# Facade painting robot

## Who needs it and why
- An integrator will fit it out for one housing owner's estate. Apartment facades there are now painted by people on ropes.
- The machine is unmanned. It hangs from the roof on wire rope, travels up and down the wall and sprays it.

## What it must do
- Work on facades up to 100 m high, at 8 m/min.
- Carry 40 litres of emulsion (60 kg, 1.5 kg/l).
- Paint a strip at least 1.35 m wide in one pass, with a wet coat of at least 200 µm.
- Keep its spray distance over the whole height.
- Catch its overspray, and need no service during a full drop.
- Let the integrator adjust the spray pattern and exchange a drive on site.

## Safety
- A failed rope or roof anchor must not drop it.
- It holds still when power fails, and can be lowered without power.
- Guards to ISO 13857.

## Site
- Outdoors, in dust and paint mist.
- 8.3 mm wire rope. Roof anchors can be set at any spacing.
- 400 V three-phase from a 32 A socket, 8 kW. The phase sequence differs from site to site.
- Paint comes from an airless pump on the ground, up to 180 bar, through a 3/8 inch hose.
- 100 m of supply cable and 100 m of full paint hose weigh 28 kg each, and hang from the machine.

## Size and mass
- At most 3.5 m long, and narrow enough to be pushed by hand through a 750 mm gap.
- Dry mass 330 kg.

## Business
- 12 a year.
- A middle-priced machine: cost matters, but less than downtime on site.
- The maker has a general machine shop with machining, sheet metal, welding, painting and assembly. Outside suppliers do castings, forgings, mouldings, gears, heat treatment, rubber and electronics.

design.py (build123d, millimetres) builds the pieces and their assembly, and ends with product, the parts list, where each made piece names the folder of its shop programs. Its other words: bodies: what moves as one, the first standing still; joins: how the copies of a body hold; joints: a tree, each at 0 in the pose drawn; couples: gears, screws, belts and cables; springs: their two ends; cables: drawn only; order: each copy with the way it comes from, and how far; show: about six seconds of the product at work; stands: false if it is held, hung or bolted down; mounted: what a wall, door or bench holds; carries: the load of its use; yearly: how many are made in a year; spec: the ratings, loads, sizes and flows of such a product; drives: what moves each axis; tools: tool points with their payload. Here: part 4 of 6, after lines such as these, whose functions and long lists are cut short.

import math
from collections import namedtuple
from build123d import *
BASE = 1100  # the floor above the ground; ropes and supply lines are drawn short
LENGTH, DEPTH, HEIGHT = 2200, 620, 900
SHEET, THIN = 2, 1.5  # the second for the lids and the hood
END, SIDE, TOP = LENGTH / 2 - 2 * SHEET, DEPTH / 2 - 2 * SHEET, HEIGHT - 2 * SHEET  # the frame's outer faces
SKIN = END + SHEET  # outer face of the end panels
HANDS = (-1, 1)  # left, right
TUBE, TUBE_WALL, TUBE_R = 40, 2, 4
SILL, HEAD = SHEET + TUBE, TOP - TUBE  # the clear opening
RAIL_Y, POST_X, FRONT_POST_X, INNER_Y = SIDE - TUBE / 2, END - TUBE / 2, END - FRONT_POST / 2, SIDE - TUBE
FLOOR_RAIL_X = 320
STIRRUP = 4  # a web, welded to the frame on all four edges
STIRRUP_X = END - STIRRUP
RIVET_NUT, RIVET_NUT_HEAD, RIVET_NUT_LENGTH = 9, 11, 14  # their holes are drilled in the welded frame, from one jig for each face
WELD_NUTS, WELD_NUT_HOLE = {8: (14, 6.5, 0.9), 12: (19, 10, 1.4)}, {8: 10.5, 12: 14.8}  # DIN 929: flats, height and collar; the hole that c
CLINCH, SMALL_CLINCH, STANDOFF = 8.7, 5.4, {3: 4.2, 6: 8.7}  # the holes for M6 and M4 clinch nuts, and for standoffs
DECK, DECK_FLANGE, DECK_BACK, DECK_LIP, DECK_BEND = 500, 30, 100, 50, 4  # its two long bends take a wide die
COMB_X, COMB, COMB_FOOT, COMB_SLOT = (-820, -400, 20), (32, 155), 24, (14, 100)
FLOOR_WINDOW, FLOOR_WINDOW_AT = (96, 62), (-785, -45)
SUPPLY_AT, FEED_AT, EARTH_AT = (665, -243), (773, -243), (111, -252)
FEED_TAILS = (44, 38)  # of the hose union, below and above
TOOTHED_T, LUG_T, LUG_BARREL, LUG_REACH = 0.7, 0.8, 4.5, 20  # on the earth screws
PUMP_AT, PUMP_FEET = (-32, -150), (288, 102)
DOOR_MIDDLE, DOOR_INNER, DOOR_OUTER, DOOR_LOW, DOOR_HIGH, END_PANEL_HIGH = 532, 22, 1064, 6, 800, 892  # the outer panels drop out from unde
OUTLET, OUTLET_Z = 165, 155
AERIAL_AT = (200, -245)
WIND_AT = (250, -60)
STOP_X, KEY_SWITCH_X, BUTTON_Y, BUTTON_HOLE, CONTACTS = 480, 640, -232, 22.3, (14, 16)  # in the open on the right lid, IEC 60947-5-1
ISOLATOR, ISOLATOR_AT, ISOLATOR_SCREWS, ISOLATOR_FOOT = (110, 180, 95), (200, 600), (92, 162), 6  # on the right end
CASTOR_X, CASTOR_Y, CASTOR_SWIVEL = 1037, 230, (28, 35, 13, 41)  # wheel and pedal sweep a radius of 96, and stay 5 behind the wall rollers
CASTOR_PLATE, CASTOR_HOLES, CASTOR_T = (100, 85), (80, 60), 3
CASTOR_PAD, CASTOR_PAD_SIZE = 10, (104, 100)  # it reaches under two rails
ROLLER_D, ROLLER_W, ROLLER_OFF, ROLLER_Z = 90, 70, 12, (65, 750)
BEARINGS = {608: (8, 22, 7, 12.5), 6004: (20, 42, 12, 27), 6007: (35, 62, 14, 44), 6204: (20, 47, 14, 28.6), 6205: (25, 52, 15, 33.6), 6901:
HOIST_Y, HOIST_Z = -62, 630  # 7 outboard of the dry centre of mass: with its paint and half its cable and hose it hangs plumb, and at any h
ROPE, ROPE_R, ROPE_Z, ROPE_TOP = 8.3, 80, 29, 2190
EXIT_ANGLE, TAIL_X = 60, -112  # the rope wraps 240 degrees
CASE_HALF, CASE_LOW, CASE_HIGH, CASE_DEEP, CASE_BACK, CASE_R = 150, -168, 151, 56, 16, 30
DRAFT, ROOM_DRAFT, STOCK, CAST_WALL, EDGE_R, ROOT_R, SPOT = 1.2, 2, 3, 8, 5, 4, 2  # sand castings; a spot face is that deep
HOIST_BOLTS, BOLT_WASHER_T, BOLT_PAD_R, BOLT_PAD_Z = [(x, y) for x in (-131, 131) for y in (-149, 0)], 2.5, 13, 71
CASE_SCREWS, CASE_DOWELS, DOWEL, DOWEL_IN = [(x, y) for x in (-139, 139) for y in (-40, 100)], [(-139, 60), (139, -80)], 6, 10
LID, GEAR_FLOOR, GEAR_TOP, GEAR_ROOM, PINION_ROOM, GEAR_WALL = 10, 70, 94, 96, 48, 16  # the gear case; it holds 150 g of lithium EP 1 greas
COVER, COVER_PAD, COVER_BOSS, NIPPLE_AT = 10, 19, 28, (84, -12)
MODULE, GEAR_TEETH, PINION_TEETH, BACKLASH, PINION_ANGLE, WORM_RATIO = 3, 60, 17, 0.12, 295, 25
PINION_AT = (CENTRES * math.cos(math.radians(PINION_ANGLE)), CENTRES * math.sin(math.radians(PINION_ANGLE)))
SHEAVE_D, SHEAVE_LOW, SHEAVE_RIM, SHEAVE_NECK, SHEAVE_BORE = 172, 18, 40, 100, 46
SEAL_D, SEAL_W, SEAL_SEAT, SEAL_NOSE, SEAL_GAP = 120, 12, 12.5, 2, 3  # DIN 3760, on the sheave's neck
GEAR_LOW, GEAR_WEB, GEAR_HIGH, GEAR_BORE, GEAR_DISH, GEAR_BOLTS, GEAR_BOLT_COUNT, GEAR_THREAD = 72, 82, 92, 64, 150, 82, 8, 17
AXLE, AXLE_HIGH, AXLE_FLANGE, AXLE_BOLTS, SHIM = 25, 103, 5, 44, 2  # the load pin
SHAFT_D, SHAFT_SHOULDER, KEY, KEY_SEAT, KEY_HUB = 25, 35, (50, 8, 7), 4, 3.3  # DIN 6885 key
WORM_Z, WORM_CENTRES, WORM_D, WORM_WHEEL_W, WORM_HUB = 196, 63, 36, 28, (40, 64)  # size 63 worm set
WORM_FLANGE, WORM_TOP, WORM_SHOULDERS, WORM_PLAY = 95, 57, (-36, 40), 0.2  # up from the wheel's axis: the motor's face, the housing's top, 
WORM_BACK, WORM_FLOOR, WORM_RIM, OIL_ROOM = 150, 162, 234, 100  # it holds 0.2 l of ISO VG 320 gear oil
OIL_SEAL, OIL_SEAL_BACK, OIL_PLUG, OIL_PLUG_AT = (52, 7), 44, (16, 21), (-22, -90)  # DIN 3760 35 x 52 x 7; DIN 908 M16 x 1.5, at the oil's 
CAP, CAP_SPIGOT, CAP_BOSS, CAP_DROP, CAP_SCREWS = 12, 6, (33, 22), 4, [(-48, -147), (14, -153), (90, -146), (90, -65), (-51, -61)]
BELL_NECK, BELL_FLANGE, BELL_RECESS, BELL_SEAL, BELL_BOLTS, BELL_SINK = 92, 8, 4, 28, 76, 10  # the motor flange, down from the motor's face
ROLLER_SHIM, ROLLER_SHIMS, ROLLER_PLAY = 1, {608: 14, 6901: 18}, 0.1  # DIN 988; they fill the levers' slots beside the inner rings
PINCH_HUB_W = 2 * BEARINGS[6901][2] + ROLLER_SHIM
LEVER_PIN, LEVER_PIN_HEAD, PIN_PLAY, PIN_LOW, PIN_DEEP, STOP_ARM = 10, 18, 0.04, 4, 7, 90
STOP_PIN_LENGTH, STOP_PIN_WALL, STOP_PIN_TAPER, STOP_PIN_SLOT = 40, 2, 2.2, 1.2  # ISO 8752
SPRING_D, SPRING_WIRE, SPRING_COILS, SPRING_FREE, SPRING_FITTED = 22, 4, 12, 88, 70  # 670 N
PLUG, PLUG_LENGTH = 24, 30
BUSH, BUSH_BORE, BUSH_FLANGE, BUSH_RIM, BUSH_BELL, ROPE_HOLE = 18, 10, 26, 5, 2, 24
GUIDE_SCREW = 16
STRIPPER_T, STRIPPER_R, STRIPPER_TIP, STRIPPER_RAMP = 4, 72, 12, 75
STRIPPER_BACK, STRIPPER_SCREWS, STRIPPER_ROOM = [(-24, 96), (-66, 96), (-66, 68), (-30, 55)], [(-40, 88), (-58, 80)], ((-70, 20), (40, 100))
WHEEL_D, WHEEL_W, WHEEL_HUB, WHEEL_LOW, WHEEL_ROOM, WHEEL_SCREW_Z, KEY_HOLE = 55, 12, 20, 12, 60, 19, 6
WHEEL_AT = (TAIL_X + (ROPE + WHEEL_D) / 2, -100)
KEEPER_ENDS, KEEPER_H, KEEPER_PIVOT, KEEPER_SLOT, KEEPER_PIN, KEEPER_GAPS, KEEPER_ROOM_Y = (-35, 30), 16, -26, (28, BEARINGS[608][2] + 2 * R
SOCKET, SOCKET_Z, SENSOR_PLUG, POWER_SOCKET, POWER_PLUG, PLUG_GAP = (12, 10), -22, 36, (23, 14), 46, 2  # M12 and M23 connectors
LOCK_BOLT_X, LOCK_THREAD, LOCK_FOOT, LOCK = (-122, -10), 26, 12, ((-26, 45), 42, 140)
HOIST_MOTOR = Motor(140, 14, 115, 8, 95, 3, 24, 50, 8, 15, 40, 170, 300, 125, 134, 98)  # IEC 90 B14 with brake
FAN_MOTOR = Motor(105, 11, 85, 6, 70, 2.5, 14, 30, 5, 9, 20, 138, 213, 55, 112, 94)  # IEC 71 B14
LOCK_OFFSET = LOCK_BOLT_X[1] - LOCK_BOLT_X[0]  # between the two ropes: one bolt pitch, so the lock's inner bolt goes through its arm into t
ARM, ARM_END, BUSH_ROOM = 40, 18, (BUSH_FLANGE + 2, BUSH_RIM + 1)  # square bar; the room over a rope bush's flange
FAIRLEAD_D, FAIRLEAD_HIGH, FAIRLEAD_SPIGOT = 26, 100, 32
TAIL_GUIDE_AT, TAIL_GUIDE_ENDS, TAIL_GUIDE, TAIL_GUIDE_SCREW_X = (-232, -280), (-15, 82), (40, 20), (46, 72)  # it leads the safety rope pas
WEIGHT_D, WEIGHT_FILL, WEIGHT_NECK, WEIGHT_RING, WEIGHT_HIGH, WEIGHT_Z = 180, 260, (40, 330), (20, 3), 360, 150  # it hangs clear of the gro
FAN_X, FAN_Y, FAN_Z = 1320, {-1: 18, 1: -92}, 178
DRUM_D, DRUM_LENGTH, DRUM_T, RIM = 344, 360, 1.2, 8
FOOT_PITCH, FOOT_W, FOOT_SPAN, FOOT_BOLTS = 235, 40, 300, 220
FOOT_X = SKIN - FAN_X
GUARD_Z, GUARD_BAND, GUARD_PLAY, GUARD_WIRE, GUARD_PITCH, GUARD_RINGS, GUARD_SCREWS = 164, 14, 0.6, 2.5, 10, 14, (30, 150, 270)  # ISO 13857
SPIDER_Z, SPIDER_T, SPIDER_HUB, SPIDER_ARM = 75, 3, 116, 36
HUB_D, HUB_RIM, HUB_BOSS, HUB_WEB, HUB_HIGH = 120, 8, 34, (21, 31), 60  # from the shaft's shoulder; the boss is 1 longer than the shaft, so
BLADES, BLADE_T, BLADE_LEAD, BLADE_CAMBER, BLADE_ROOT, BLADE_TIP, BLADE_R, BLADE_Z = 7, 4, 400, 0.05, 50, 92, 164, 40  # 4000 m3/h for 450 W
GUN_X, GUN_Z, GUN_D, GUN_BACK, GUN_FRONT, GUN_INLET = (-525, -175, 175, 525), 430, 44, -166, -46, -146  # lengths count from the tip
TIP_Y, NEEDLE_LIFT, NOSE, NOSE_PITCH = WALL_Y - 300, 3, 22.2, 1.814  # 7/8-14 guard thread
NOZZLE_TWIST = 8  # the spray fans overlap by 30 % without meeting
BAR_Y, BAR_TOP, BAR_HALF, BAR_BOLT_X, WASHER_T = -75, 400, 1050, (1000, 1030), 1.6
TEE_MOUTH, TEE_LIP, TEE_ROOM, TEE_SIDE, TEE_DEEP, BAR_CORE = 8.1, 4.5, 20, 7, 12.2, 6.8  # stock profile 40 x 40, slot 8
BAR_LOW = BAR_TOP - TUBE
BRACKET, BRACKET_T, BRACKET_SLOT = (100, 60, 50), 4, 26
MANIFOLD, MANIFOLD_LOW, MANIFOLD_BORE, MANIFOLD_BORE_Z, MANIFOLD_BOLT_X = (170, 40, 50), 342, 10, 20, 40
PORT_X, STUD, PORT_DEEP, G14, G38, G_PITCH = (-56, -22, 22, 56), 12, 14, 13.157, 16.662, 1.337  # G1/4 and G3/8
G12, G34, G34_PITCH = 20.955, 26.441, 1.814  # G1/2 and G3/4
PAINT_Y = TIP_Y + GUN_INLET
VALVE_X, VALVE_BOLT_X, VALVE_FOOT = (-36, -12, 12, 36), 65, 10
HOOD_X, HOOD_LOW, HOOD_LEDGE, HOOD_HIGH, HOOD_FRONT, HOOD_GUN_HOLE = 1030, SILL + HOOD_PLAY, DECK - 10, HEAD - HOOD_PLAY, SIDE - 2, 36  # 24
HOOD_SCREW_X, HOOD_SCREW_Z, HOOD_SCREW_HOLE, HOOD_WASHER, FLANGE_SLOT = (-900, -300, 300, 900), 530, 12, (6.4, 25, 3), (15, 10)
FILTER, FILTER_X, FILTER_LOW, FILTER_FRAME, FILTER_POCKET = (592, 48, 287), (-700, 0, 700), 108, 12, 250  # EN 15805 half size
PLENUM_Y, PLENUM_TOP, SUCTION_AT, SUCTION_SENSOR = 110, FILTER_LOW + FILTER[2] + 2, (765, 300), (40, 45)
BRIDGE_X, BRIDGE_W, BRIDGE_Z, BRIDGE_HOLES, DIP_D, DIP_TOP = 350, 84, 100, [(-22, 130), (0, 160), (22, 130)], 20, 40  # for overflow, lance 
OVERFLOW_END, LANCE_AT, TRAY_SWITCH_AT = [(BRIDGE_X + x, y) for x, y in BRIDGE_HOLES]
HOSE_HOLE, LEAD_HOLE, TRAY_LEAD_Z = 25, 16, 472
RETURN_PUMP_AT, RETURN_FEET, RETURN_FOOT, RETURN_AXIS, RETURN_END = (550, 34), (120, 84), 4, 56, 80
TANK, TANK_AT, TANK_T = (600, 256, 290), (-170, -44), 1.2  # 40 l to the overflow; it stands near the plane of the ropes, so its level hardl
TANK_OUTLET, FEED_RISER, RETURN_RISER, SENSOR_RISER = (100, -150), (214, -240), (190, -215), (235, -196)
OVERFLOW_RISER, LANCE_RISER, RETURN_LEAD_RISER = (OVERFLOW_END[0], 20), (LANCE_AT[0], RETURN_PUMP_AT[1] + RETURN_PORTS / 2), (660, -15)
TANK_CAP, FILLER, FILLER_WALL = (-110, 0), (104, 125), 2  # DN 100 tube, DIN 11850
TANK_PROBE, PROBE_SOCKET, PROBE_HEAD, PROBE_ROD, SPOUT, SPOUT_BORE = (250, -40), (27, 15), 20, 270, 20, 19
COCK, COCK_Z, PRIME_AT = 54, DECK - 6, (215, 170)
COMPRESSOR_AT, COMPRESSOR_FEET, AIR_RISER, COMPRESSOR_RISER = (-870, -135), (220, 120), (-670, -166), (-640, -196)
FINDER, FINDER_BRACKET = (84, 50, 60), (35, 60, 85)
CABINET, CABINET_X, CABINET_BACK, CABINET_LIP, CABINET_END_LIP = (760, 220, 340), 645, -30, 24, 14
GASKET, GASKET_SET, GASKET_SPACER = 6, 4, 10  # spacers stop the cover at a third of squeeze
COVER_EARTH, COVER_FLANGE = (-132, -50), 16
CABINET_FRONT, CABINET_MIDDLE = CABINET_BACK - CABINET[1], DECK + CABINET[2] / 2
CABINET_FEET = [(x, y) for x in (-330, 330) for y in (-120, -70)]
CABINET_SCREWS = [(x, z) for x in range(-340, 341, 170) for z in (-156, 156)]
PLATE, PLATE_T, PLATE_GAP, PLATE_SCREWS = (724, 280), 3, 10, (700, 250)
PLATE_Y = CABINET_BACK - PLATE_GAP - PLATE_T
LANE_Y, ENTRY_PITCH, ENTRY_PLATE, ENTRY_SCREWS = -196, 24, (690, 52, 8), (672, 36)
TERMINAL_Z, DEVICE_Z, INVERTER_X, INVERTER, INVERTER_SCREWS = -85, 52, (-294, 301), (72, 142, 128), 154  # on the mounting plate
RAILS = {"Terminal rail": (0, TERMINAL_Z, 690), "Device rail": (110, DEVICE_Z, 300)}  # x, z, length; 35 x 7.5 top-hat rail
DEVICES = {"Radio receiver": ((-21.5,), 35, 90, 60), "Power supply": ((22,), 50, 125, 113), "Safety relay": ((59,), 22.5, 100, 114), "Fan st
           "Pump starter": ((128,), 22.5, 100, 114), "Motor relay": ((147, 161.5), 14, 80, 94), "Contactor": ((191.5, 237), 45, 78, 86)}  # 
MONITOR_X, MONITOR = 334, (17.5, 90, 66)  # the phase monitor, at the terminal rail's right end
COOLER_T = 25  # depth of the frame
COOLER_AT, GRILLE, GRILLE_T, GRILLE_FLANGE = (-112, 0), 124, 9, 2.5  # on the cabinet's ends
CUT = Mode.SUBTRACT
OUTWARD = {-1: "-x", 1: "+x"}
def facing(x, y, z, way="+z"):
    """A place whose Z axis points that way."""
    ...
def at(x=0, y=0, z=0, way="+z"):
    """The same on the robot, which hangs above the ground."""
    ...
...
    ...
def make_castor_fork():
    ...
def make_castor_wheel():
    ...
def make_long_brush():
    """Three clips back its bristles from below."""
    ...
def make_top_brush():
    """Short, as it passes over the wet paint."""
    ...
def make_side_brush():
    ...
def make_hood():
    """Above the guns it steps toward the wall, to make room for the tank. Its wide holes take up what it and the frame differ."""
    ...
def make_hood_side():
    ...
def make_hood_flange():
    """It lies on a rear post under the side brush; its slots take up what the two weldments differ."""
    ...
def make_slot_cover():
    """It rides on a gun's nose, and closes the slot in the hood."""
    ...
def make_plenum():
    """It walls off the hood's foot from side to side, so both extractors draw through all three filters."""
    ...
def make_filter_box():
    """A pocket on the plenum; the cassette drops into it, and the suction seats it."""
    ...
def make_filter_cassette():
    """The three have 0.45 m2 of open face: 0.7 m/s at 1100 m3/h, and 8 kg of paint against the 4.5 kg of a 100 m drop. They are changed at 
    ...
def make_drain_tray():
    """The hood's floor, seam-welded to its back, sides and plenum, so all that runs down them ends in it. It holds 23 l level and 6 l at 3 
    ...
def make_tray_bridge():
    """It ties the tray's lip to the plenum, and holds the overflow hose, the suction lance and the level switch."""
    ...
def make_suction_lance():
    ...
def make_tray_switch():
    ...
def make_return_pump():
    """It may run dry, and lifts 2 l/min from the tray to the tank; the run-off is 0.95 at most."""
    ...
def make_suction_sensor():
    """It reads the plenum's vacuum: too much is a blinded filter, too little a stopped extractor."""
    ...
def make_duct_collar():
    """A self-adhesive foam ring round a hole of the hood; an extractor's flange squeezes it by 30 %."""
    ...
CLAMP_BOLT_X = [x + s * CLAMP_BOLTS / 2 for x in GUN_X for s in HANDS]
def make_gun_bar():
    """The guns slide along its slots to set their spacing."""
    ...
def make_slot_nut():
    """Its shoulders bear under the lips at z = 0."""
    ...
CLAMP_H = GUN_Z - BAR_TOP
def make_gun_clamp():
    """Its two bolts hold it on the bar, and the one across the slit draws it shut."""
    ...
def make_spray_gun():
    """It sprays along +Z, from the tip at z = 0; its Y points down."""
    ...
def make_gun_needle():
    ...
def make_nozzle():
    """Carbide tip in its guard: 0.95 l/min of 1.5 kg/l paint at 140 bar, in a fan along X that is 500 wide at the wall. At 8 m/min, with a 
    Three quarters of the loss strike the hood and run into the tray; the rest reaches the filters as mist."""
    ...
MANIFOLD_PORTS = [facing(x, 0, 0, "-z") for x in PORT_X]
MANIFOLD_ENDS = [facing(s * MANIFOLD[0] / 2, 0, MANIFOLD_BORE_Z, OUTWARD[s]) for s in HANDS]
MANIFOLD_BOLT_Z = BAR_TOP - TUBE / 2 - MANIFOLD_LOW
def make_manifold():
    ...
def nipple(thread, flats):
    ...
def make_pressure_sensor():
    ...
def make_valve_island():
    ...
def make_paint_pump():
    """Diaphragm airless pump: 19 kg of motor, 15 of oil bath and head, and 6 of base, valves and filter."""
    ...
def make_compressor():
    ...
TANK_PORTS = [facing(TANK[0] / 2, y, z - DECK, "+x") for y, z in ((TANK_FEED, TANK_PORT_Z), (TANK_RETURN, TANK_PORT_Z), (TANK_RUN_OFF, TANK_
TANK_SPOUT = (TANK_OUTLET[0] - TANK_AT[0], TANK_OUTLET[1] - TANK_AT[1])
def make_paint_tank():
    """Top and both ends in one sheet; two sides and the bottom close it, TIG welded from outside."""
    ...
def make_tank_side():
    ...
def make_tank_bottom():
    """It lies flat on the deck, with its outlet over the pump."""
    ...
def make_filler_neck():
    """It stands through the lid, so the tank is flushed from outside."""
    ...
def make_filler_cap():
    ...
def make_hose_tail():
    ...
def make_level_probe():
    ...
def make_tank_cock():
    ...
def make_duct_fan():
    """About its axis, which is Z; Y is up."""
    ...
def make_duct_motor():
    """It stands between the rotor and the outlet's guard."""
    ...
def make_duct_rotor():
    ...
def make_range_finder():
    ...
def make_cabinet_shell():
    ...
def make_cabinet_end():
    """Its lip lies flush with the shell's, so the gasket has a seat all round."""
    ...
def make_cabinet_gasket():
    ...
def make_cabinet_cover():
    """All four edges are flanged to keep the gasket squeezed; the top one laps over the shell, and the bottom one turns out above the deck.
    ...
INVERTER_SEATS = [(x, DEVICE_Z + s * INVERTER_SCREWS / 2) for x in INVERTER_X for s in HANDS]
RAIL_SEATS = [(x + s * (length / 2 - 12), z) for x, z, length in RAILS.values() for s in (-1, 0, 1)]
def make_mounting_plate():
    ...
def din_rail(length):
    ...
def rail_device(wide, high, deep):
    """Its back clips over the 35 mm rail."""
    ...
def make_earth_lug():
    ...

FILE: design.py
def grommet(hole, panel=SHEET):
    with BuildPart() as eye:
        turned([(hole - 6, -panel - 2), (hole, -panel - 2), (hole + 1.6, -panel), (hole, -panel), (hole, 0), (hole + 5, 0), (hole + 5, 2), (hole - 6, 2)])
    return eye.part


# ---------------------------------------------------------------- Standard parts


def cap_screw(d, length):  # ISO 4762
    with BuildPart() as screw:
        head = {3: 5.5, 4: 7, 5: 8.5, 6: 10, 8: 13, 12: 18}[d]
        turned([(0, -length), (0.8 * d, -length), (d, 0.1 * d - length), (d, 0), (head, 0), (head, 0.9 * d), (head - 0.2 * d, d), (0, d)])
        hexagon({3: 2.5, 4: 3, 5: 4, 6: 5, 8: 6, 12: 10}[d], 0.45 * d, d, CUT)
    return screw.part


def button_screw(d, length):  # ISO 7380
    with BuildPart() as screw:
        head, high = {4: 7.6, 5: 9.5, 6: 10.5}[d], 0.55 * d
        turned([(0, -length), (0.8 * d, -length), (d, 0.1 * d - length), (d, 0), (head, 0), (head, 0.15 * high), (0.85 * head, 0.55 * high), (0.5 * head, high), (0, high)])
        hexagon({4: 2.5, 5: 3, 6: 4}[d], 0.4 * high, high, CUT)
    return screw.part


FLATS = {6: 10, 8: 13, 12: 18}


def hex_bolt(d, length):  # ISO 4017
    with BuildPart() as bolt:
        turned([(0, -length), (0.85 * d, -length), (d, 0.07 * d - length), (d, 0), (0, 0)])
        hexagon(FLATS[d], 0, {8: 5.3, 12: 7.5}[d])
    return bolt.part


def make_lock_nut():  # ISO 7040 M6
    with BuildPart() as nut:
        hexagon(FLATS[6], 0, 5.2)
        rod(0.9 * FLATS[6], 5.2, 7)
        rod(6, 0, 7, CUT)
    return nut.part


def make_flange_nut():  # DIN 6923 M12
    with BuildPart() as nut:
        hexagon(FLATS[12], 0, 12)
        turned([(0, 0), (26, 0), (26, 1.8), (FLATS[12] - 1, 3.6), (0, 3.6)])
        rod(12, 0, 12, CUT)
    return nut.part


def flat_nut(d, flats, high):
    with BuildPart() as nut:
        hexagon(flats, 0, high)
        rod(d, 0, high, CUT)
    return nut.part


def weld_nut(d):  # DIN 929
    flats, high, collar = WELD_NUTS[d]
    with BuildPart() as nut:
        hexagon(flats, 0, high)
        rod(WELD_NUT_HOLE[d] - 0.1, -collar, 0)
        rod(d, -collar, high, CUT)
    return nut.part


def sleeve(bore, outside, length):
    with BuildPart() as part:
        rod(outside, 0, length)
        rod(bore, 0, length, CUT)
    return part.part


def roller_shim(size):  # DIN 988
    return sleeve(BEARINGS[size][0] + 0.1, ROLLER_SHIMS[size], ROLLER_SHIM)


def dowel(d, length):  # ISO 2338
    with BuildPart() as part:
        turned(broken([(0, 0), (d, 0), (d, length), (0, length)], d / 10))
    return part.part


def make_stop_pin():
    """A slotted spring pin, as it sits in its hole; the slot faces away from the lever."""
    with BuildPart() as pin:
        rod(LEVER_PIN, 0, STOP_PIN_LENGTH)
        chamfer(pin.edges().filter_by(GeomType.CIRCLE), STOP_PIN_TAPER, STOP_PIN_WALL / 2)
        rod(LEVER_PIN - 2 * STOP_PIN_WALL, 0, STOP_PIN_LENGTH, CUT)
        block((-STOP_PIN_SLOT / 2, STOP_PIN_SLOT / 2), (-LEVER_PIN, 0), (0, STOP_PIN_LENGTH), CUT)
    return pin.part


def inner_ring(size):
    bore, _, wide, middle = BEARINGS[size]
    with BuildPart() as part:
        turned([(bore + 1.2, 0), (middle, 0), (middle, wide), (bore + 1.2, wide), (bore, wide - 0.6), (bore, 0.6)])
    return part.part


def outer_ring(size):
    bore, outside, wide, middle = BEARINGS[size]
    seal = outside - min(6, (outside - bore) // 3)
    with BuildPart() as part:
        turned([(middle + 0.1, 0.3), (seal, 0.3), (seal, 0), (outside - 1.2, 0), (outside, 0.6), (outside, wide - 0.6), (outside - 1.2, wide),
                (seal, wide), (seal, wide - 0.3), (middle + 0.1, wide - 0.3)])
    return part.part


def make_rivet_nut():
    sunk = (RIVET_NUT_HEAD - RIVET_NUT) / 2
    with BuildPart() as nut:
        turned([(6, -RIVET_NUT_LENGTH), (RIVET_NUT, -RIVET_NUT_LENGTH), (RIVET_NUT, -sunk), (RIVET_NUT_HEAD, 0), (6, 0)])
    return nut.part


def clinch_nut(d, shank, body, high):
    with BuildPart() as nut:
        turned([(d, -0.9), (shank, -0.9), (shank, 0), (body, 0), (body, high), (d, high)])
    return nut.part


def make_key():
    with BuildPart() as key:
        with BuildSketch():
            SlotOverall(*KEY[:2])
        extrude(amount=KEY[2])
    return key.part


def set_screw(d, length):  # ISO 4026
    with BuildPart() as screw:
        turned([(0, -length), (0.8 * d, -length), (d, 0.1 * d - length), (d, 0), (0, 0)])
        hexagon(d / 2, -0.6 * d, 0, CUT)
    return screw.part


# ---------------------------------------------------------------- Places


def up(z):
    return Pos(0, 0, z)


def under(z):
    """Up by z, and turned over."""
    return facing(0, 0, z, "-z")


RAIL_PLACES = [at(0, -RAIL_Y, SILL - TUBE / 2, "+x") * Rot(Z=-90), at(0, RAIL_Y, SILL - TUBE / 2, "+x") * Rot(Z=90), at(0, -RAIL_Y, HEAD + TUBE / 2, "+x") * Rot(Z=180)]
TOP_REAR_PLACE = at(0, RAIL_Y, HEAD + TUBE / 2, "+x") * Rot(Z=180)
CROSS_RAILS = [at(x, 0, SILL - TUBE / 2, "+y") for x in (-POST_X, POST_X, -FLOOR_RAIL_X, FLOOR_RAIL_X)] + [at(x, 0, HEAD + TUBE / 2, "+y") for x in (-POST_X, POST_X, 0)]
FRONT_POSTS = [at(hand * FRONT_POST_X, -RAIL_Y, POST_MIDDLE) * Rot(Y=90 - 90 * hand) for hand in HANDS]
REAR_POSTS = [at(hand * POST_X, RAIL_Y, POST_MIDDLE) for hand in HANDS]
MIDDLE_POST_PLACE = at(0, -RAIL_Y, POST_MIDDLE)

NUT_ROWS = [  # the tube, the way its rivet nuts face, and their places
    ("Rail-1", "-y", [RAIL_PLACES[0] * p for p in RAIL_NUTS]),
    ("Front post-1", "-y", [FRONT_POSTS[0] * p for p in FRONT_POST_NUTS]),
    ("Front post-2", "-y", [FRONT_POSTS[1] * p for p in FRONT_POST_NUTS]),
    ("Middle post-1", "-y", [MIDDLE_POST_PLACE * p for p in MIDDLE_POST_NUTS]),
    ("Rail-3", "+z", [RAIL_PLACES[2] * p for p in RAIL_NUTS]),
    ("Top rear rail-1", "+z", [TOP_REAR_PLACE * p for p in RAIL_NUTS]),
    ("Rail-2", "+y", [RAIL_PLACES[1] * p for p in RAIL_NUTS]),
    ("Top rear rail-1", "+y", [TOP_REAR_PLACE * p for p in RAIL_SIDE_NUTS]),
    ("Rear post-1", "+y", [REAR_POSTS[0] * p for p in REAR_POST_NUTS]),
    ("Rear post-2", "+y", [REAR_POSTS[1] * p for p in REAR_POST_NUTS]),
]
RIVET_NUTS = [(tube_name, way, p) for tube_name, way, places in NUT_ROWS for p in places]
CASTORS = [at(x, y, -CASTOR_PAD) for x, y in grid((2 * CASTOR_X, 2 * CASTOR_Y))]
FORKS = [c * Rot(Z=a) for c, a in zip(CASTORS, CASTOR_SWIVEL)]
ROLLERS = [at(hand * SKIN, RAIL_Y, z, OUTWARD[hand]) for hand in HANDS for z in ROLLER_Z]
ROLLER_SEATS = [r * up(z) for r in ROLLERS for z in (ROLLER_OFF, ROLLER_END - BEARINGS[6204][2])]
HOISTS = [at(hand * END, HOIST_Y, HOIST_Z, OUTWARD[hand]) for hand in HANDS]
SHEAVES = [h * Rot(Z=PINION_ANGLE + 180 / GEAR_TEETH) for h in HOISTS]
SHEAVE_SEATS = [h * up(z) for h in HOISTS for z in (SHEAVE_LOW, GEAR_HIGH - BEARINGS[6205][2])]
REDUCERS = [h * Pos(*PINION_AT) for h in HOISTS]
PINIONS = [r * Rot(Z=PINION_ANGLE - 180) for r in REDUCERS]
HOIST_MOTORS = [r * Location(Plane((-WORM_CENTRES, WORM_FLANGE, WORM_Z), (0, 0, -1), (0, -1, 0))) for r in REDUCERS]
UPPER_SEATS, LOWER_SEATS = ([m * up(z) for m in HOIST_MOTORS] for z in (BELL_NOSE + WORM_PLAY, WORM_FLANGE - WORM_SHOULDERS[0]))
OIL_SEALS = [place for r, m in zip(REDUCERS, HOIST_MOTORS) for place in (r * up(WORM_FLOOR - OIL_SEAL[1]), m * up(BELL_SEAL - OIL_SEAL[1]))]
LEVERS, KEEPERS = ([h * place for h in HOISTS] for place in (LEVER_PLACE, KEEPER_PLACE))
PINCH_SEATS = [v * up(z) for v in LEVERS for z in (-PINCH_HUB_W / 2, ROLLER_SHIM / 2)]
SPRINGS, KEEPER_SPRINGS = [h * SPRING_PLACE for h in HOISTS], [k * KEEPER_SEAT for k in KEEPERS]
ENCODERS = [h * Pos(*WHEEL_AT) for h in HOISTS]
WHEELS = [e * Rot(Z=-90) for e in ENCODERS]
ARMS = [h * ROPE_IN for h in HOISTS]
FAIRLEADS, LOCKS = ([a * Pos(*seat, ARM) for a in ARMS] for seat in ARM_SEATS)
TAIL_GUIDES = [h * facing(*TAIL_GUIDE_AT, ROPE_Z, "+y") for h in HOISTS]
TAIL_WEIGHTS = [Pos(*plan(g), WEIGHT_Z) for g in TAIL_GUIDES]
ROPE_BUSHES = [*ARMS, *[f * up(FAIRLEAD_HIGH) for f in FAIRLEADS], *LOCKS, *[g * up(TAIL_GUIDE[1] / 2) for g in TAIL_GUIDES]]
SENSOR_PLUGS = [place * up(PLUG_GAP) for h, e, k in zip(HOISTS, ENCODERS, LOCKS) for place in (h * AXLE_SOCKET, e * ENCODER_SOCKET, k * up(LOCK[2]) * SWITCH_SOCKET)]
MOTOR_PLUGS = [m * MOTOR_SOCKET * up(PLUG_GAP) for m in HOIST_MOTORS]
HOIST_BOLT_SEATS = [h * Pos(*p) for h in HOISTS for p in HOIST_BOLTS]
ROPE_EYES = [h * facing(-ROPE_R, ROPE_TOP - HOIST_Z, ROPE_Z, "+y") for h in HOISTS]
SAFETY_EYES = [eye * Pos(-LOCK_OFFSET, 0) for eye in ROPE_EYES]
FANS = [Location(Plane((hand * FAN_X, FAN_Y[hand], BASE + FAN_Z), (hand, 0, 0), (0, 1, 0))) for hand in HANDS]
FAN_MOTORS = [f * up(SPIDER_Z) * Rot(Z=90) for f in FANS]
HUBS = [m * Rot(Z=90) for m in FAN_MOTORS]
HANDLE_WASHERS = [f * seat * under(-DRUM_T - 0.22) for f in FANS for seat in HANDLE_SEATS]  # they bear on their rims
GUARDS = [f * up(s * GUARD_Z) for f in FANS for s in HANDS]
DUCT_FANS = [at(hand * DOOR_MIDDLE, 0, OUTLET_Z, "-y") for hand in HANDS]
GUNS = [at(x, TIP_Y, GUN_Z, "+y") for x in GUN_X]
MANIFOLD_PLACE = at(0, PAINT_Y, MANIFOLD_LOW)
BAR_FEET_X = sorted(hand * x for hand in HANDS for x in BAR_BOLT_X)
SLOT_NUTS = [*[at(x, BAR_Y, BAR_TOP - TEE_LIP) for x in sorted(CLAMP_BOLT_X + [-VALVE_BOLT_X, VALVE_BOLT_X])],
             *[at(s * MANIFOLD_BOLT_X, BAR_Y - TUBE / 2 + TEE_LIP, BAR_TOP - TUBE / 2, "-y") for s in HANDS],
             *[at(x, BAR_Y, BAR_LOW + TEE_LIP, "-z") for x in BAR_FEET_X]]
POST_FACES = [at(hand * POST_X, SIDE, POST_MIDDLE, "+y") * Rot(Z=90 * hand) for hand in HANDS]
TANK_PLACE = at(*TANK_AT, DECK)
FILLER_PLACE, PROBE_PLACE = (TANK_PLACE * Pos(*p, TANK[2]) for p in (TANK_CAP, TANK_PROBE))
FEED_VALVE_Z = SHEET + FEED_TAILS[1] - STUD
ISOLATOR_PLACE = at(SKIN, *ISOLATOR_AT, "+x")
HOOD_SEATS = [at(x, DECK_BACK + THIN, HOOD_SCREW_Z, "+y") for x in HOOD_SCREW_X]
HOOD_GROMMETS = [*[at(*p, HOOD_LEDGE) for p in (OVERFLOW_RISER, LANCE_RISER)], *[at(*p, BRIDGE_Z) for p in (OVERFLOW_END, LANCE_AT, TRAY_SWITCH_AT)]]
SUCTION_PLACE = at(SUCTION_AT[0], 0, SUCTION_AT[1], "-y")
FINDER_PLACE = at(FLOOR_WINDOW_AT[0] - FINDER[0] / 2, FLOOR_WINDOW_AT[1], SHEET)
PLATE_PLACE = at(CABINET_X, PLATE_Y, CABINET_MIDDLE, "-y")
COOLER_PLACE = at(CABINET_X - CABINET[0] / 2 + SHEET + COOLER_T, CABINET_BACK + COOLER_AT[0], CABINET_MIDDLE + COOLER_AT[1], "-x")
COOLER_GRILLES = [at(CABINET_X + hand * CABINET[0] / 2, CABINET_BACK + COOLER_AT[0], CABINET_MIDDLE + COOLER_AT[1], OUTWARD[hand]) for hand in HANDS]
COVER_PLACE = at(CABINET_X, CABINET_FRONT - GASKET_SET, CABINET_MIDDLE, "-y")
EARTHS = [at(*EARTH_AT, SHEET) * Rot(Z=-90), COVER_PLACE * Pos(*COVER_EARTH) * under(0)]
PANEL_EARTH = END_SCREWS[-1]  # a toothed washer under this screw bonds each end panel to the frame
LID_FITTINGS = [at(*p, TOP + THIN) for p in (AERIAL_AT, WIND_AT)]
BUTTONS = [at(x, BUTTON_Y, TOP + THIN) for x in (STOP_X, KEY_SWITCH_X)]


def glands(thread):
    return [at(hand * SKIN, *p, OUTWARD[hand]) for hand in HANDS for size, p in end_glands(hand) if size == thread]


def devices(name):
    return [PLATE_PLACE * Pos(x, DEVICE_Z) for x in DEVICES[name][0]]


def each(places, piece):
    return [place * piece for place in places]


if __name__ == "__main__":
    M6x10, M6x12, M6x16 = (button_screw(6, length) for length in (10, 12, 16))
    M4x10, M8x25, M6_NUT, CLINCH_NUT = cap_screw(4, 10), cap_screw(8, 25), make_lock_nut(), clinch_nut(6, CLINCH, 11, 4)
    assembly = Compound(children=[
        at() * make_floor(),  # Floor-1
        *each(RAIL_PLACES, make_rail()),  # Rail
        TOP_REAR_PLACE * make_top_rear_rail(),  # Top rear rail-1
        *each(CROSS_RAILS, make_cross_rail()),  # Cross rail
        *each(FRONT_POSTS, make_front_post()),  # Front post
        MIDDLE_POST_PLACE * make_middle_post(),  # Middle post-1
        *each(REAR_POSTS, make_rear_post()),  # Rear post
        *each([r * up(-SHEET - TUBE) for r in ROLLERS], make_post_sleeve()),  # Post sleeve
        at(-STIRRUP_X) * make_left_stirrup(),  # Left stirrup-1
        at(STIRRUP_X) * make_right_stirrup(),  # Right stirrup-1
        *each([c * up(CASTOR_PAD) for c in CASTORS], make_castor_pad()),  # Castor pad
        at(0, 0, DECK) * make_deck(),  # Deck-1
        *each([at(x, LANE_Y, DECK - SHEET) for x in COMB_X], make_cable_comb()),  # Cable comb
        *each([at(hand * STIRRUP_X, BAR_Y, BAR_LOW) * Rot(Z=90 - 90 * hand) for hand in HANDS], make_bar_bracket()),  # Bar bracket
        FINDER_PLACE * make_finder_bracket(),  # Finder bracket-1
        *each([p for _, _, p in RIVET_NUTS], make_rivet_nut()),  # Rivet nut
        *each([at(x, DECK_BACK - SHEET, HOOD_SCREW_Z, "-y") for x in HOOD_SCREW_X] + [at(*p, DECK - SHEET, "-z") for p in RETURN_SCREWS + TANK_SCREWS], CLINCH_NUT),  # Deck nut
        *each([s * under(-STIRRUP) for s in HOIST_BOLT_SEATS], weld_nut(12)),  # Hoist nut

        at(0, -SIDE - SHEET) * Rot(Z=180) * make_outer_panel(),  # Left outer panel-1
        at(0, -SIDE) * make_outer_panel(),  # Right outer panel-1
        *each([at(hand * DOOR_MIDDLE, -DEPTH / 2) for hand in HANDS], make_front_band()),  # Front band
        at(-END) * make_left_end_band(),  # Left end band-1
        at(END) * make_right_end_band(),  # Right end band-1
        at(-END) * make_left_end_panel(),  # Left end panel-1
        at(END) * make_right_end_panel(),  # Right end panel-1
        at(0, 0, TOP) * make_left_lid(),  # Left lid-1
        at(0, 0, TOP) * make_right_lid(),  # Right lid-1
        *each([p * up(2 * SHEET) for name, _, p in RIVET_NUTS if name == "Rail-1"], M6x16),  # Band screw
        *each([p * up(SHEET) for name, way, p in RIVET_NUTS if way == "-y" and "post" in name], M6x16),  # Panel screw
        *each([p * up(THIN) for _, way, p in RIVET_NUTS if way == "+z"], M6x16),  # Lid screw
        *each([p * up(2 * SHEET if "post" in name else SHEET) for name, way, p in RIVET_NUTS if way == "+y"], M6x16),  # Brush screw
        *each([at(hand * SKIN, *p, OUTWARD[hand]) * up(TOOTHED_T if p == PANEL_EARTH else 0) for hand in HANDS for p in BAND_SCREWS + END_SCREWS], M6x10),  # End screw
        at(0, SIDE, SILL - TUBE / 2, "+y") * Rot(Z=180) * make_long_brush(),  # Long brush-1
        at(0, SIDE, HEAD + TUBE / 2, "+y") * make_top_brush(),  # Top brush-1
        *each([p * up(SHEET) for p in POST_FACES], make_side_brush()),  # Side brush

        *each(CASTORS, make_castor_plate()),  # Castor plate
        *each(FORKS, make_castor_fork()),  # Castor fork
        *each([f * CASTOR_AXLE for f in FORKS], make_castor_wheel()),  # Castor wheel
        *each([c * Pos(*p) * under(-CASTOR_T) for c in CASTORS for p in grid(CASTOR_HOLES)], hex_bolt(8, 12)),  # Castor bolt
        *each(ROLLERS, make_roller_axle()),  # Roller axle
        *each([r * under(-SHEET - TUBE) for r in ROLLERS], make_flange_nut()),  # Axle nut
        *each([r * up(ROLLER_OFF) for r in ROLLERS], make_wall_roller()),  # Wall roller
        *each(ROLLER_SEATS, inner_ring(6204)),  # Roller bearing inner
        *each(ROLLER_SEATS, outer_ring(6204)),  # Roller bearing outer
        *each([r * up(ROLLER_END) for r in ROLLERS], make_circlip()),  # Circlip

        *each(HOISTS, make_hoist_case()),  # Hoist case
        *each(HOISTS, make_gear_case()),  # Gear case
        *each([h * Pos(*p, LID_FACE - SPOT) for h in HOISTS for p in CASE_SCREWS], M8x25),  # Case screw
        *each(HOISTS, make_hoist_cover()),  # Hoist cover
        *each([h * Pos(*NIPPLE_AT, COVER_FACE - SPOT) for h in HOISTS], make_grease_nipple()),  # Grease nipple
        *each([h * up(GEAR_FLOOR - SEAL_SEAT) for h in HOISTS], lip_seal(SHEAVE_NECK, SEAL_D, SEAL_W)),  # Shaft seal
        *each(ROPE_BUSHES, make_rope_bush()),  # Rope bush
        *each([h * up(STRIPPER_Z) for h in HOISTS], make_rope_stripper()),  # Rope stripper
        *each([h * Pos(*p, STRIPPER_Z + STRIPPER_T) for h in HOISTS for p in STRIPPER_SCREWS], M6x16),  # Stripper screw
        *each([h * GUIDE_PLACE for h in HOISTS], make_rope_guide()),  # Rope guide
        *each([h * ROPE_OUT * up(-ROPE_HOLE) for h in HOISTS], make_tail_tube()),  # Tail tube
        *each([h * Pos(p) * up(GUIDE_SCREW) for h in HOISTS for p in CLAMP_TIPS], set_screw(6, GUIDE_SCREW)),  # Guide screw
        *each(HOISTS, make_sheave_axle()),  # Sheave axle
        *each([h * Pos(*p) * under(-AXLE_FLANGE) for h in HOISTS for p in AXLE_SCREWS], cap_screw(6, 16)),  # Axle screw
        *each([h * up(z) for h in HOISTS for z in (CASE_BACK, GEAR_HIGH)], sleeve(AXLE + 0.1, 35, SHIM)),  # Axle shim
        *each(SHEAVES, make_sheave()),  # Sheave
        *each(SHEAVES, make_sheave_gear()),  # Sheave gear
        *each([s * Pos(*p, GEAR_WEB) for s in SHEAVES for p in ring(GEAR_BOLTS, GEAR_BOLT_COUNT)], M8x25),  # Gear bolt
        *each(SHEAVE_SEATS, inner_ring(6205)),  # Sheave bearing inner
        *each(SHEAVE_SEATS, outer_ring(6205)),  # Sheave bearing outer
        *each(PINIONS, make_pinion_shaft()),  # Pinion shaft
        *each([p * Location(Plane((SHAFT_D / 2 - KEY_SEAT, 0, WORM_Z), (0, 0, 1), (1, 0, 0))) for p in PINIONS], make_key()),  # Key
        *each([r * up(CASE_DEEP) for r in REDUCERS], make_wave_washer()),  # Wave washer
        *each([r * up(SHAFT_LOW) for r in REDUCERS], inner_ring(6004)),  # Case bearing inner
        *each([r * up(SHAFT_LOW) for r in REDUCERS], outer_ring(6004)),  # Case bearing outer
        *each([r * up(SEAT_END) for r in REDUCERS], inner_ring(6204)),  # Cover bearing inner
        *each([r * up(SEAT_END) for r in REDUCERS], outer_ring(6204)),  # Cover bearing outer
        *each(OIL_SEALS, lip_seal(SHAFT_SHOULDER, *OIL_SEAL)),  # Oil seal
        *each(PINIONS, make_worm_wheel()),  # Worm wheel
        *each(HOIST_MOTORS, make_worm()),  # Worm
        *each([m * WORM_SCREW * up(HOIST_MOTOR.shaft / 2 + 6) for m in HOIST_MOTORS], set_screw(6, 6)),  # Worm screw
        *each(UPPER_SEATS, inner_ring(6007)),  # Input bearing inner
        *each(UPPER_SEATS, outer_ring(6007)),  # Input bearing outer
        *each(LOWER_SEATS, inner_ring(6204)),  # Foot bearing inner
        *each(LOWER_SEATS, outer_ring(6204)),  # Foot bearing outer
        *each([h * WORM_FOOT for h in HOISTS], make_end_cap()),  # End cap
        *each(HOISTS, make_worm_cap()),  # Worm cap
        *each([h * Pos(*p, CAP_FACE - SPOT) for h in HOISTS for p in CAP_SCREWS], cap_screw(6, 20)),  # Cap screw
        *each([h * Pos(*OIL_PLUG_AT, CAP_FACE - SPOT) for h in HOISTS], make_oil_plug()),  # Oil plug
        *each(HOIST_MOTORS, make_motor_flange()),  # Motor flange
        *each([m * Pos(*p) * under(BELL_SINK) for m in HOIST_MOTORS for p in ring(BELL_BOLTS, 4, 45)], cap_screw(6, 40)),  # Flange screw
        *each([h * Pos(*p, COVER_FACE - SPOT) for h in HOISTS for p in COVER_SCREWS], cap_screw(6, 20)),  # Cover screw

        *each([h * Pos(*p, z - DOWEL_IN) for h in HOISTS for z, places in ((CASE_DEEP, CASE_DOWELS), (GEAR_TOP, COVER_DOWELS)) for p in places], dowel(DOWEL, 20)),  # Dowel
        *each(HOIST_MOTORS, make_hoist_motor()),  # Hoist motor
        *each(HOIST_MOTORS, make_hoist_rotor()),  # Hoist rotor
        *each(HOIST_MOTORS, make_hoist_brake()),  # Hoist brake
        *each(HOIST_MOTORS, make_hoist_cowl()),  # Hoist cowl
        *each([m * Pos(*p, BELL_FLANGE) for m in HOIST_MOTORS for p in ring(HOIST_MOTOR.bolts, 4, 45)], hex_bolt(8, 20)),  # Motor bolt
        *each(MOTOR_PLUGS, connector_plug(POWER_SOCKET, POWER_PLUG)),  # Motor plug
        *each(SENSOR_PLUGS, connector_plug(SOCKET, SENSOR_PLUG)),  # Sensor plug
        *each(LEVERS, make_pressure_lever()),  # Pressure lever
        *each([h * Pos(*p) for h in HOISTS for p in LEVER_PINS], make_lever_pin()),  # Lever pin
        *each([h * Pos(*STOP_PIN_AT) * Rot(Z=EXIT_ANGLE - 90) for h in HOISTS], make_stop_pin()),  # Stop pin
        *each(LEVERS, make_pinch_pin()),  # Pinch pin
        *each(LEVERS, make_pinch_roller()),  # Pinch roller
        *each(PINCH_SEATS, inner_ring(6901)),  # Pinch bearing inner
        *each(PINCH_SEATS, outer_ring(6901)),  # Pinch bearing outer
        *each([v * up((s * (PINCH_HUB_W + ROLLER_SHIM) - ROLLER_SHIM) / 2) for v in LEVERS for s in (-1, 0, 1)], roller_shim(6901)),  # Pinch shim
        *each(SPRINGS, make_lever_spring()),  # Lever spring
        *each([s * up(SPRING_FITTED) for s in SPRINGS], make_spring_plug()),  # Spring plug
        *each([h * facing(SPRING_X, CASE_HIGH, ROPE_Z, "+y") for h in HOISTS], flat_nut(PLUG, 36, 12)),  # Plug nut
        *each(KEEPERS, make_keeper()),  # Keeper
        *each([k * up(-KEEPER_PIN / 2) for k in KEEPERS], dowel(BEARINGS[608][0], KEEPER_PIN)),  # Keeper pin
        *each([k * up(-BEARINGS[608][2] / 2) for k in KEEPERS], inner_ring(608)),  # Keeper bearing inner
        *each([k * up(-BEARINGS[608][2] / 2) for k in KEEPERS], outer_ring(608)),  # Keeper bearing outer
        *each([k * up((s * (BEARINGS[608][2] + ROLLER_SHIM) - ROLLER_SHIM) / 2) for k in KEEPERS for s in HANDS], roller_shim(608)),  # Keeper shim
        *each(KEEPER_SPRINGS, make_keeper_spring()),  # Keeper spring
        *each(ENCODERS, make_encoder()),  # Encoder
        *each(WHEELS, make_encoder_shaft()),  # Encoder shaft
        *each(WHEELS, make_measuring_wheel()),  # Measuring wheel
        *each([w * facing(9.5, 0, WHEEL_SCREW_Z, "+x") for w in WHEELS], set_screw(4, 6)),  # Set screw
        *each([h * Pos(*p) * under(-3) for h in HOISTS for p in ENCODER_SCREWS], cap_screw(4, 12)),  # Encoder screw
        *each(ARMS, make_lock_arm()),  # Lock arm
        *each(FAIRLEADS, make_fairlead()),  # Fairlead
        *each([a * Pos(*ARM_BOLTS[1], ARM) for a in ARMS], sleeve(13, 24, BOLT_WASHER_T)),  # Arm washer
        *each([a * Pos(*ARM_BOLTS[1], ARM + BOLT_WASHER_T) for a in ARMS], hex_bolt(12, 65)),  # Arm bolt
        *each(LOCKS, make_safety_lock()),  # Safety lock
        *each([a * Pos(*ARM_THREAD, ARM + LOCK_FOOT) for a in ARMS], hex_bolt(12, 35)),  # Lock bolt
        *each([a * Pos(*ARM_BOLTS[0], ARM + LOCK_FOOT) for a in ARMS], hex_bolt(12, 75)),  # Long lock bolt
        *each([k * up(LOCK[2]) for k in LOCKS], make_limit_switch()),  # Limit switch
        *each([k * Pos(x, 0, LOCK[2] + 4) for k in LOCKS for x in (16, 32)], cap_screw(4, 12)),  # Switch screw
        *each([s * up(BOLT_PAD_Z) for s in HOIST_BOLT_SEATS], sleeve(13, 24, BOLT_WASHER_T)),  # Hoist washer
        *each([s * up(BOLT_PAD_Z + BOLT_WASHER_T) for s in HOIST_BOLT_SEATS], hex_bolt(12, 90)),  # Hoist bolt
        *each(ROPE_EYES, make_rope_eye()),  # Rope eye
        *each(SAFETY_EYES, make_safety_rope_eye()),  # Safety rope eye
        *each(TAIL_GUIDES, make_tail_guide()),  # Tail guide
        *each([g * seat for g in TAIL_GUIDES for seat in TAIL_GUIDE_SCREWS], cap_screw(6, 50)),  # Tail guide screw
        *each(TAIL_WEIGHTS, make_tail_weight()),  # Tail weight

        *each(FANS, make_fan_drum()),  # Fan drum
        *each([f * up(s * (DRUM_LENGTH - RIM) / 2) for f in FANS for s in HANDS], make_fan_rim()),  # Fan rim
        *each([f * up(s * FOOT_PITCH / 2) for f in FANS for s in HANDS], make_fan_foot()),  # Fan foot
        *each([f * up(s * (FOOT_PITCH + FOOT_W - 2 * SHEET) / 2) for f in FANS for s in HANDS], make_foot_web()),  # Foot web
        *each([f * facing(FOOT_X + SHEET, y, z, "+x") for f in FANS for y, z in grid((FOOT_BOLTS, FOOT_PITCH))], weld_nut(8)),  # Weld nut
        *each([at(hand * STIRRUP_X, *p, OUTWARD[-hand]) for hand in HANDS for p in foot_bolts(hand)], hex_bolt(8, 20)),  # Foot bolt
        *each([f * up(SPIDER_Z) for f in FANS], make_motor_spider()),  # Motor spider
        *each(FAN_MOTORS, make_fan_motor()),  # Fan motor
        *each(FAN_MOTORS, make_fan_rotor()),  # Fan rotor
        *each(FAN_MOTORS, make_fan_cowl()),  # Fan cowl
        *each([m * Pos(*p, SPIDER_T) for m in FAN_MOTORS for p in ring(FAN_MOTOR.bolts, 4, 45)], cap_screw(6, 12)),  # Fan motor screw
        *each(HUBS, make_impeller_hub()),  # Impeller hub
        *each([h * Rot(Z=k * 360 / BLADES) * up(BLADE_Z) for h in HUBS for k in range(BLADES)], make_impeller_blade()),  # Impeller blade
        *each([h * up(HUB_WEB[1]) for h in HUBS], sleeve(5.3, 20, 2)),  # Hub washer
        *each([h * up(HUB_WEB[1] + 2) for h in HUBS], cap_screw(5, 12)),  # Hub screw
        *each(GUARDS, make_fan_guard()),  # Fan guard
        *each([g * seat for g in GUARDS for seat in GUARD_SEATS], button_screw(5, 8)),  # Guard screw
        *each([f * Location(Plane((DRUM_D / 2, 0, 0), (0, 0, 1), (1, 0, 0))) for f in FANS], make_fan_handle()),  # Fan handle
        *each([f * seat * up(12) for f in FANS for seat in HANDLE_SEATS], cap_screw(6, 25)),  # Handle screw
        *each(HANDLE_WASHERS, sleeve(6.4, 18, WASHER_T)),  # Handle washer
        *each([w * up(WASHER_T) for w in HANDLE_WASHERS], M6_NUT),  # Handle nut
        *each([f * FAN_CABLE_SEAT for f in FANS], grommet(16, DRUM_T)),  # Drum grommet

        at() * make_hood(),  # Hood-1
        at() * make_plenum(),  # Plenum-1
        at(0, 0, HOOD_LOW) * make_drain_tray(),  # Drain tray-1
        *each([at(hand * (HOOD_X + THIN / 2)) for hand in HANDS], make_hood_side()),  # Hood side
        *each(POST_FACES, make_hood_flange()),  # Hood flange
        *each([at(x, PLENUM_Y, FILTER_LOW) for x in FILTER_X], make_filter_box()),  # Filter box
        *each([at(x, PLENUM_Y, FILTER_LOW) for x in FILTER_X], make_filter_cassette()),  # Filter cassette
        *each(HOOD_SEATS, sleeve(*HOOD_WASHER)),  # Hood washer
        *each([p * up(HOOD_WASHER[2]) for p in HOOD_SEATS], M6x12),  # Hood screw
        at(BRIDGE_X, 0, BRIDGE_Z) * make_tray_bridge(),  # Tray bridge-1
        *each(HOOD_GROMMETS, grommet(HOSE_HOLE, THIN)),  # Hood grommet
        at(TRAY_SWITCH_AT[0], 0, TRAY_LEAD_Z, "-y") * grommet(LEAD_HOLE, THIN),  # Lead grommet-1
        at(*LANCE_AT, BRIDGE_Z) * make_suction_lance(),  # Suction lance-1
        at(*TRAY_SWITCH_AT, BRIDGE_Z) * make_tray_switch(),  # Tray switch-1
        at(*RETURN_PUMP_AT, DECK) * make_return_pump(),  # Return pump-1
        *each([at(*p, DECK + RETURN_FOOT) for p in RETURN_SCREWS], M6x10),  # Return pump screw
        SUCTION_PLACE * make_suction_sensor(),  # Suction sensor-1
        SUCTION_PLACE * under(-THIN) * flat_nut(16, 22, 5),  # Sensor nut-1
        *each(DUCT_FANS, make_duct_fan()),  # Duct fan
        *each(DUCT_FANS, make_duct_collar()),  # Duct collar
        *each(DUCT_FANS, make_duct_motor()),  # Duct motor
        *each(DUCT_FANS, make_duct_rotor()),  # Duct rotor
        *each([at(*p, 0, "-z") for p in DUCT_SCREWS + grid(PUMP_FEET, PUMP_AT)], M6x10),  # Floor screw
        *each([p * under(-SHEET) for p in EARTHS], M6x12),  # Earth screw
        *each([*EARTHS, *[at(hand * SKIN, *PANEL_EARTH, OUTWARD[hand]) for hand in HANDS]], sleeve(6.4, 11, TOOTHED_T)),  # Earth washer
        *each([p * up(TOOTHED_T) for p in EARTHS], make_earth_lug()),  # Earth lug
        *each([p * up(TOOTHED_T + LUG_T) for p in EARTHS], M6_NUT),  # Earth nut

        at(0, BAR_Y, BAR_TOP - TUBE / 2, "+x") * make_gun_bar(),  # Gun bar-1
        *each(SLOT_NUTS, make_slot_nut()),  # Slot nut
        *each([at(x, BAR_Y, GUN_Z, "-y") for x in GUN_X], make_gun_clamp()),  # Gun clamp
        *each(GUNS, make_spray_gun()),  # Spray gun
        *each(GUNS, make_gun_needle()),  # Gun needle
        *each([at(x, 0, GUN_Z, "+y") for x in GUN_X], make_slot_cover()),  # Slot cover
        *each([g * Rot(Z=NOZZLE_TWIST) for g in GUNS], make_nozzle()),  # Nozzle
        *each([at(x, BAR_Y, GUN_Z + CLAMP_H) for x in CLAMP_BOLT_X], cap_screw(6, 70)),  # Clamp bolt
        MANIFOLD_PLACE * make_manifold(),  # Manifold-1
        *each([MANIFOLD_PLACE * port for port in MANIFOLD_PORTS], nipple(G14, 19)),  # Outlet nipple
        MANIFOLD_PLACE * MANIFOLD_ENDS[1] * nipple(G38, 22),  # Inlet nipple-1
        MANIFOLD_PLACE * MANIFOLD_ENDS[0] * make_pressure_sensor(),  # Pressure sensor-1
        *each([MANIFOLD_PLACE * facing(s * MANIFOLD_BOLT_X, -MANIFOLD[1] / 2, MANIFOLD_BOLT_Z, "-y") for s in HANDS], cap_screw(6, 50)),  # Manifold bolt
        at(0, BAR_Y, BAR_TOP) * make_valve_island(),  # Valve island-1
        *each([at(s * VALVE_BOLT_X, BAR_Y, BAR_TOP + VALVE_FOOT) for s in HANDS], cap_screw(6, 20)),  # Valve bolt
        *each([at(x, BAR_Y, BAR_LOW - BRACKET_T, "-z") for x in BAR_FEET_X], sleeve(6.4, 12, WASHER_T)),  # Bar washer
        *each([at(x, BAR_Y, BAR_LOW - BRACKET_T - WASHER_T, "-z") for x in BAR_FEET_X], cap_screw(6, 16)),  # Bar bolt
        at(*PUMP_AT, SHEET) * make_paint_pump(),  # Paint pump-1
        at(*COMPRESSOR_AT, DECK) * make_compressor(),  # Compressor-1
        TANK_PLACE * make_paint_tank(),  # Paint tank-1
        *each([TANK_PLACE * Pos(0, s * (TANK[1] - TANK_T) / 2) for s in HANDS], make_tank_side()),  # Tank side
        TANK_PLACE * make_tank_bottom(),  # Tank bottom-1
        TANK_PLACE * Pos(*TANK_SPOUT, -SPOUT) * sleeve(SPOUT_BORE, G34, SPOUT),  # Tank nipple-1
        *each([TANK_PLACE * port for port in TANK_PORTS], make_hose_tail()),  # Hose tail
        PROBE_PLACE * sleeve(G12, *PROBE_SOCKET),  # Probe socket-1
        PROBE_PLACE * up(PROBE_SOCKET[1]) * make_level_probe(),  # Level probe-1
        FILLER_PLACE * make_filler_neck(),  # Filler neck-1
        FILLER_PLACE * up(FILLER[1]) * make_filler_cap(),  # Filler cap-1
        at(*TANK_OUTLET, COCK_Z) * make_tank_cock(),  # Tank cock-1
        *each([at(*p, DECK + TANK_T) for p in TANK_SCREWS], M6x10),  # Tank screw
        *each([at(*p, DECK - SHEET, "-z") for p in grid(COMPRESSOR_FEET, COMPRESSOR_AT) + [(CABINET_X + x, y) for x, y in CABINET_FEET]], M6x12),  # Deck screw
        FINDER_PLACE * make_range_finder(),  # Range finder-1
        *each([FINDER_PLACE * facing(-SHEET, y, z, "-x") for y, z in FINDER_SCREWS], M4x10),  # Finder screw

        at(CABINET_X, CABINET_BACK, CABINET_MIDDLE) * make_cabinet_shell(),  # Cabinet shell-1
        *each([at(CABINET_X + s * (CABINET[0] - SHEET) / 2, CABINET_BACK, CABINET_MIDDLE) * Rot(Y=90 + 90 * s) for s in HANDS], make_cabinet_end()),  # Cabinet end
        COVER_PLACE * up(-(GASKET + GASKET_SET) / 2) * make_cabinet_gasket(),  # Cabinet gasket-1
        *each([COVER_PLACE * Pos(*p, -GASKET_SET) for p in CABINET_SCREWS], sleeve(6.4, GASKET_SPACER, GASKET_SET)),  # Gasket spacer
        COVER_PLACE * make_cabinet_cover(),  # Cabinet cover-1
        *each([at(CABINET_X + x, CABINET_FRONT + SHEET, CABINET_MIDDLE + z, "+y") for x, z in CABINET_SCREWS], CLINCH_NUT),  # Cabinet lip nut
        *each([at(CABINET_X + x, y, DECK + SHEET) for x, y in CABINET_FEET], CLINCH_NUT),  # Cabinet foot nut
        *each([COVER_PLACE * Pos(*p, SHEET) for p in CABINET_SCREWS], M6x12),  # Cabinet screw
        *each([PLATE_PLACE * Pos(*p, -PLATE_T - PLATE_GAP) for p in grid(PLATE_SCREWS)], sleeve(6, STANDOFF[6], PLATE_GAP)),  # Plate standoff
        PLATE_PLACE * make_mounting_plate(),  # Mounting plate-1
        *each([PLATE_PLACE * Pos(*p) * under(-PLATE_T) for p in INVERTER_SEATS + RAIL_SEATS], clinch_nut(4, SMALL_CLINCH, 7.9, 2)),  # Plate nut
        *each([PLATE_PLACE * Pos(*p) for p in grid(PLATE_SCREWS)], M6x12),  # Plate screw
        PLATE_PLACE * Pos(*RAILS["Terminal rail"][:2]) * din_rail(RAILS["Terminal rail"][2]),  # Terminal rail-1
        PLATE_PLACE * Pos(*RAILS["Device rail"][:2]) * din_rail(RAILS["Device rail"][2]),  # Device rail-1
        *each([PLATE_PLACE * Pos(*p, 1) for p in RAIL_SEATS], button_screw(4, 6)),  # Rail screw
        PLATE_PLACE * Pos(0, TERMINAL_Z) * rail_device(650, 50, 55),  # Terminal row-1
        PLATE_PLACE * Pos(MONITOR_X, TERMINAL_Z) * rail_device(*MONITOR),  # Phase monitor-1
        *each(devices("Radio receiver"), rail_device(*DEVICES["Radio receiver"][1:])),  # Radio receiver
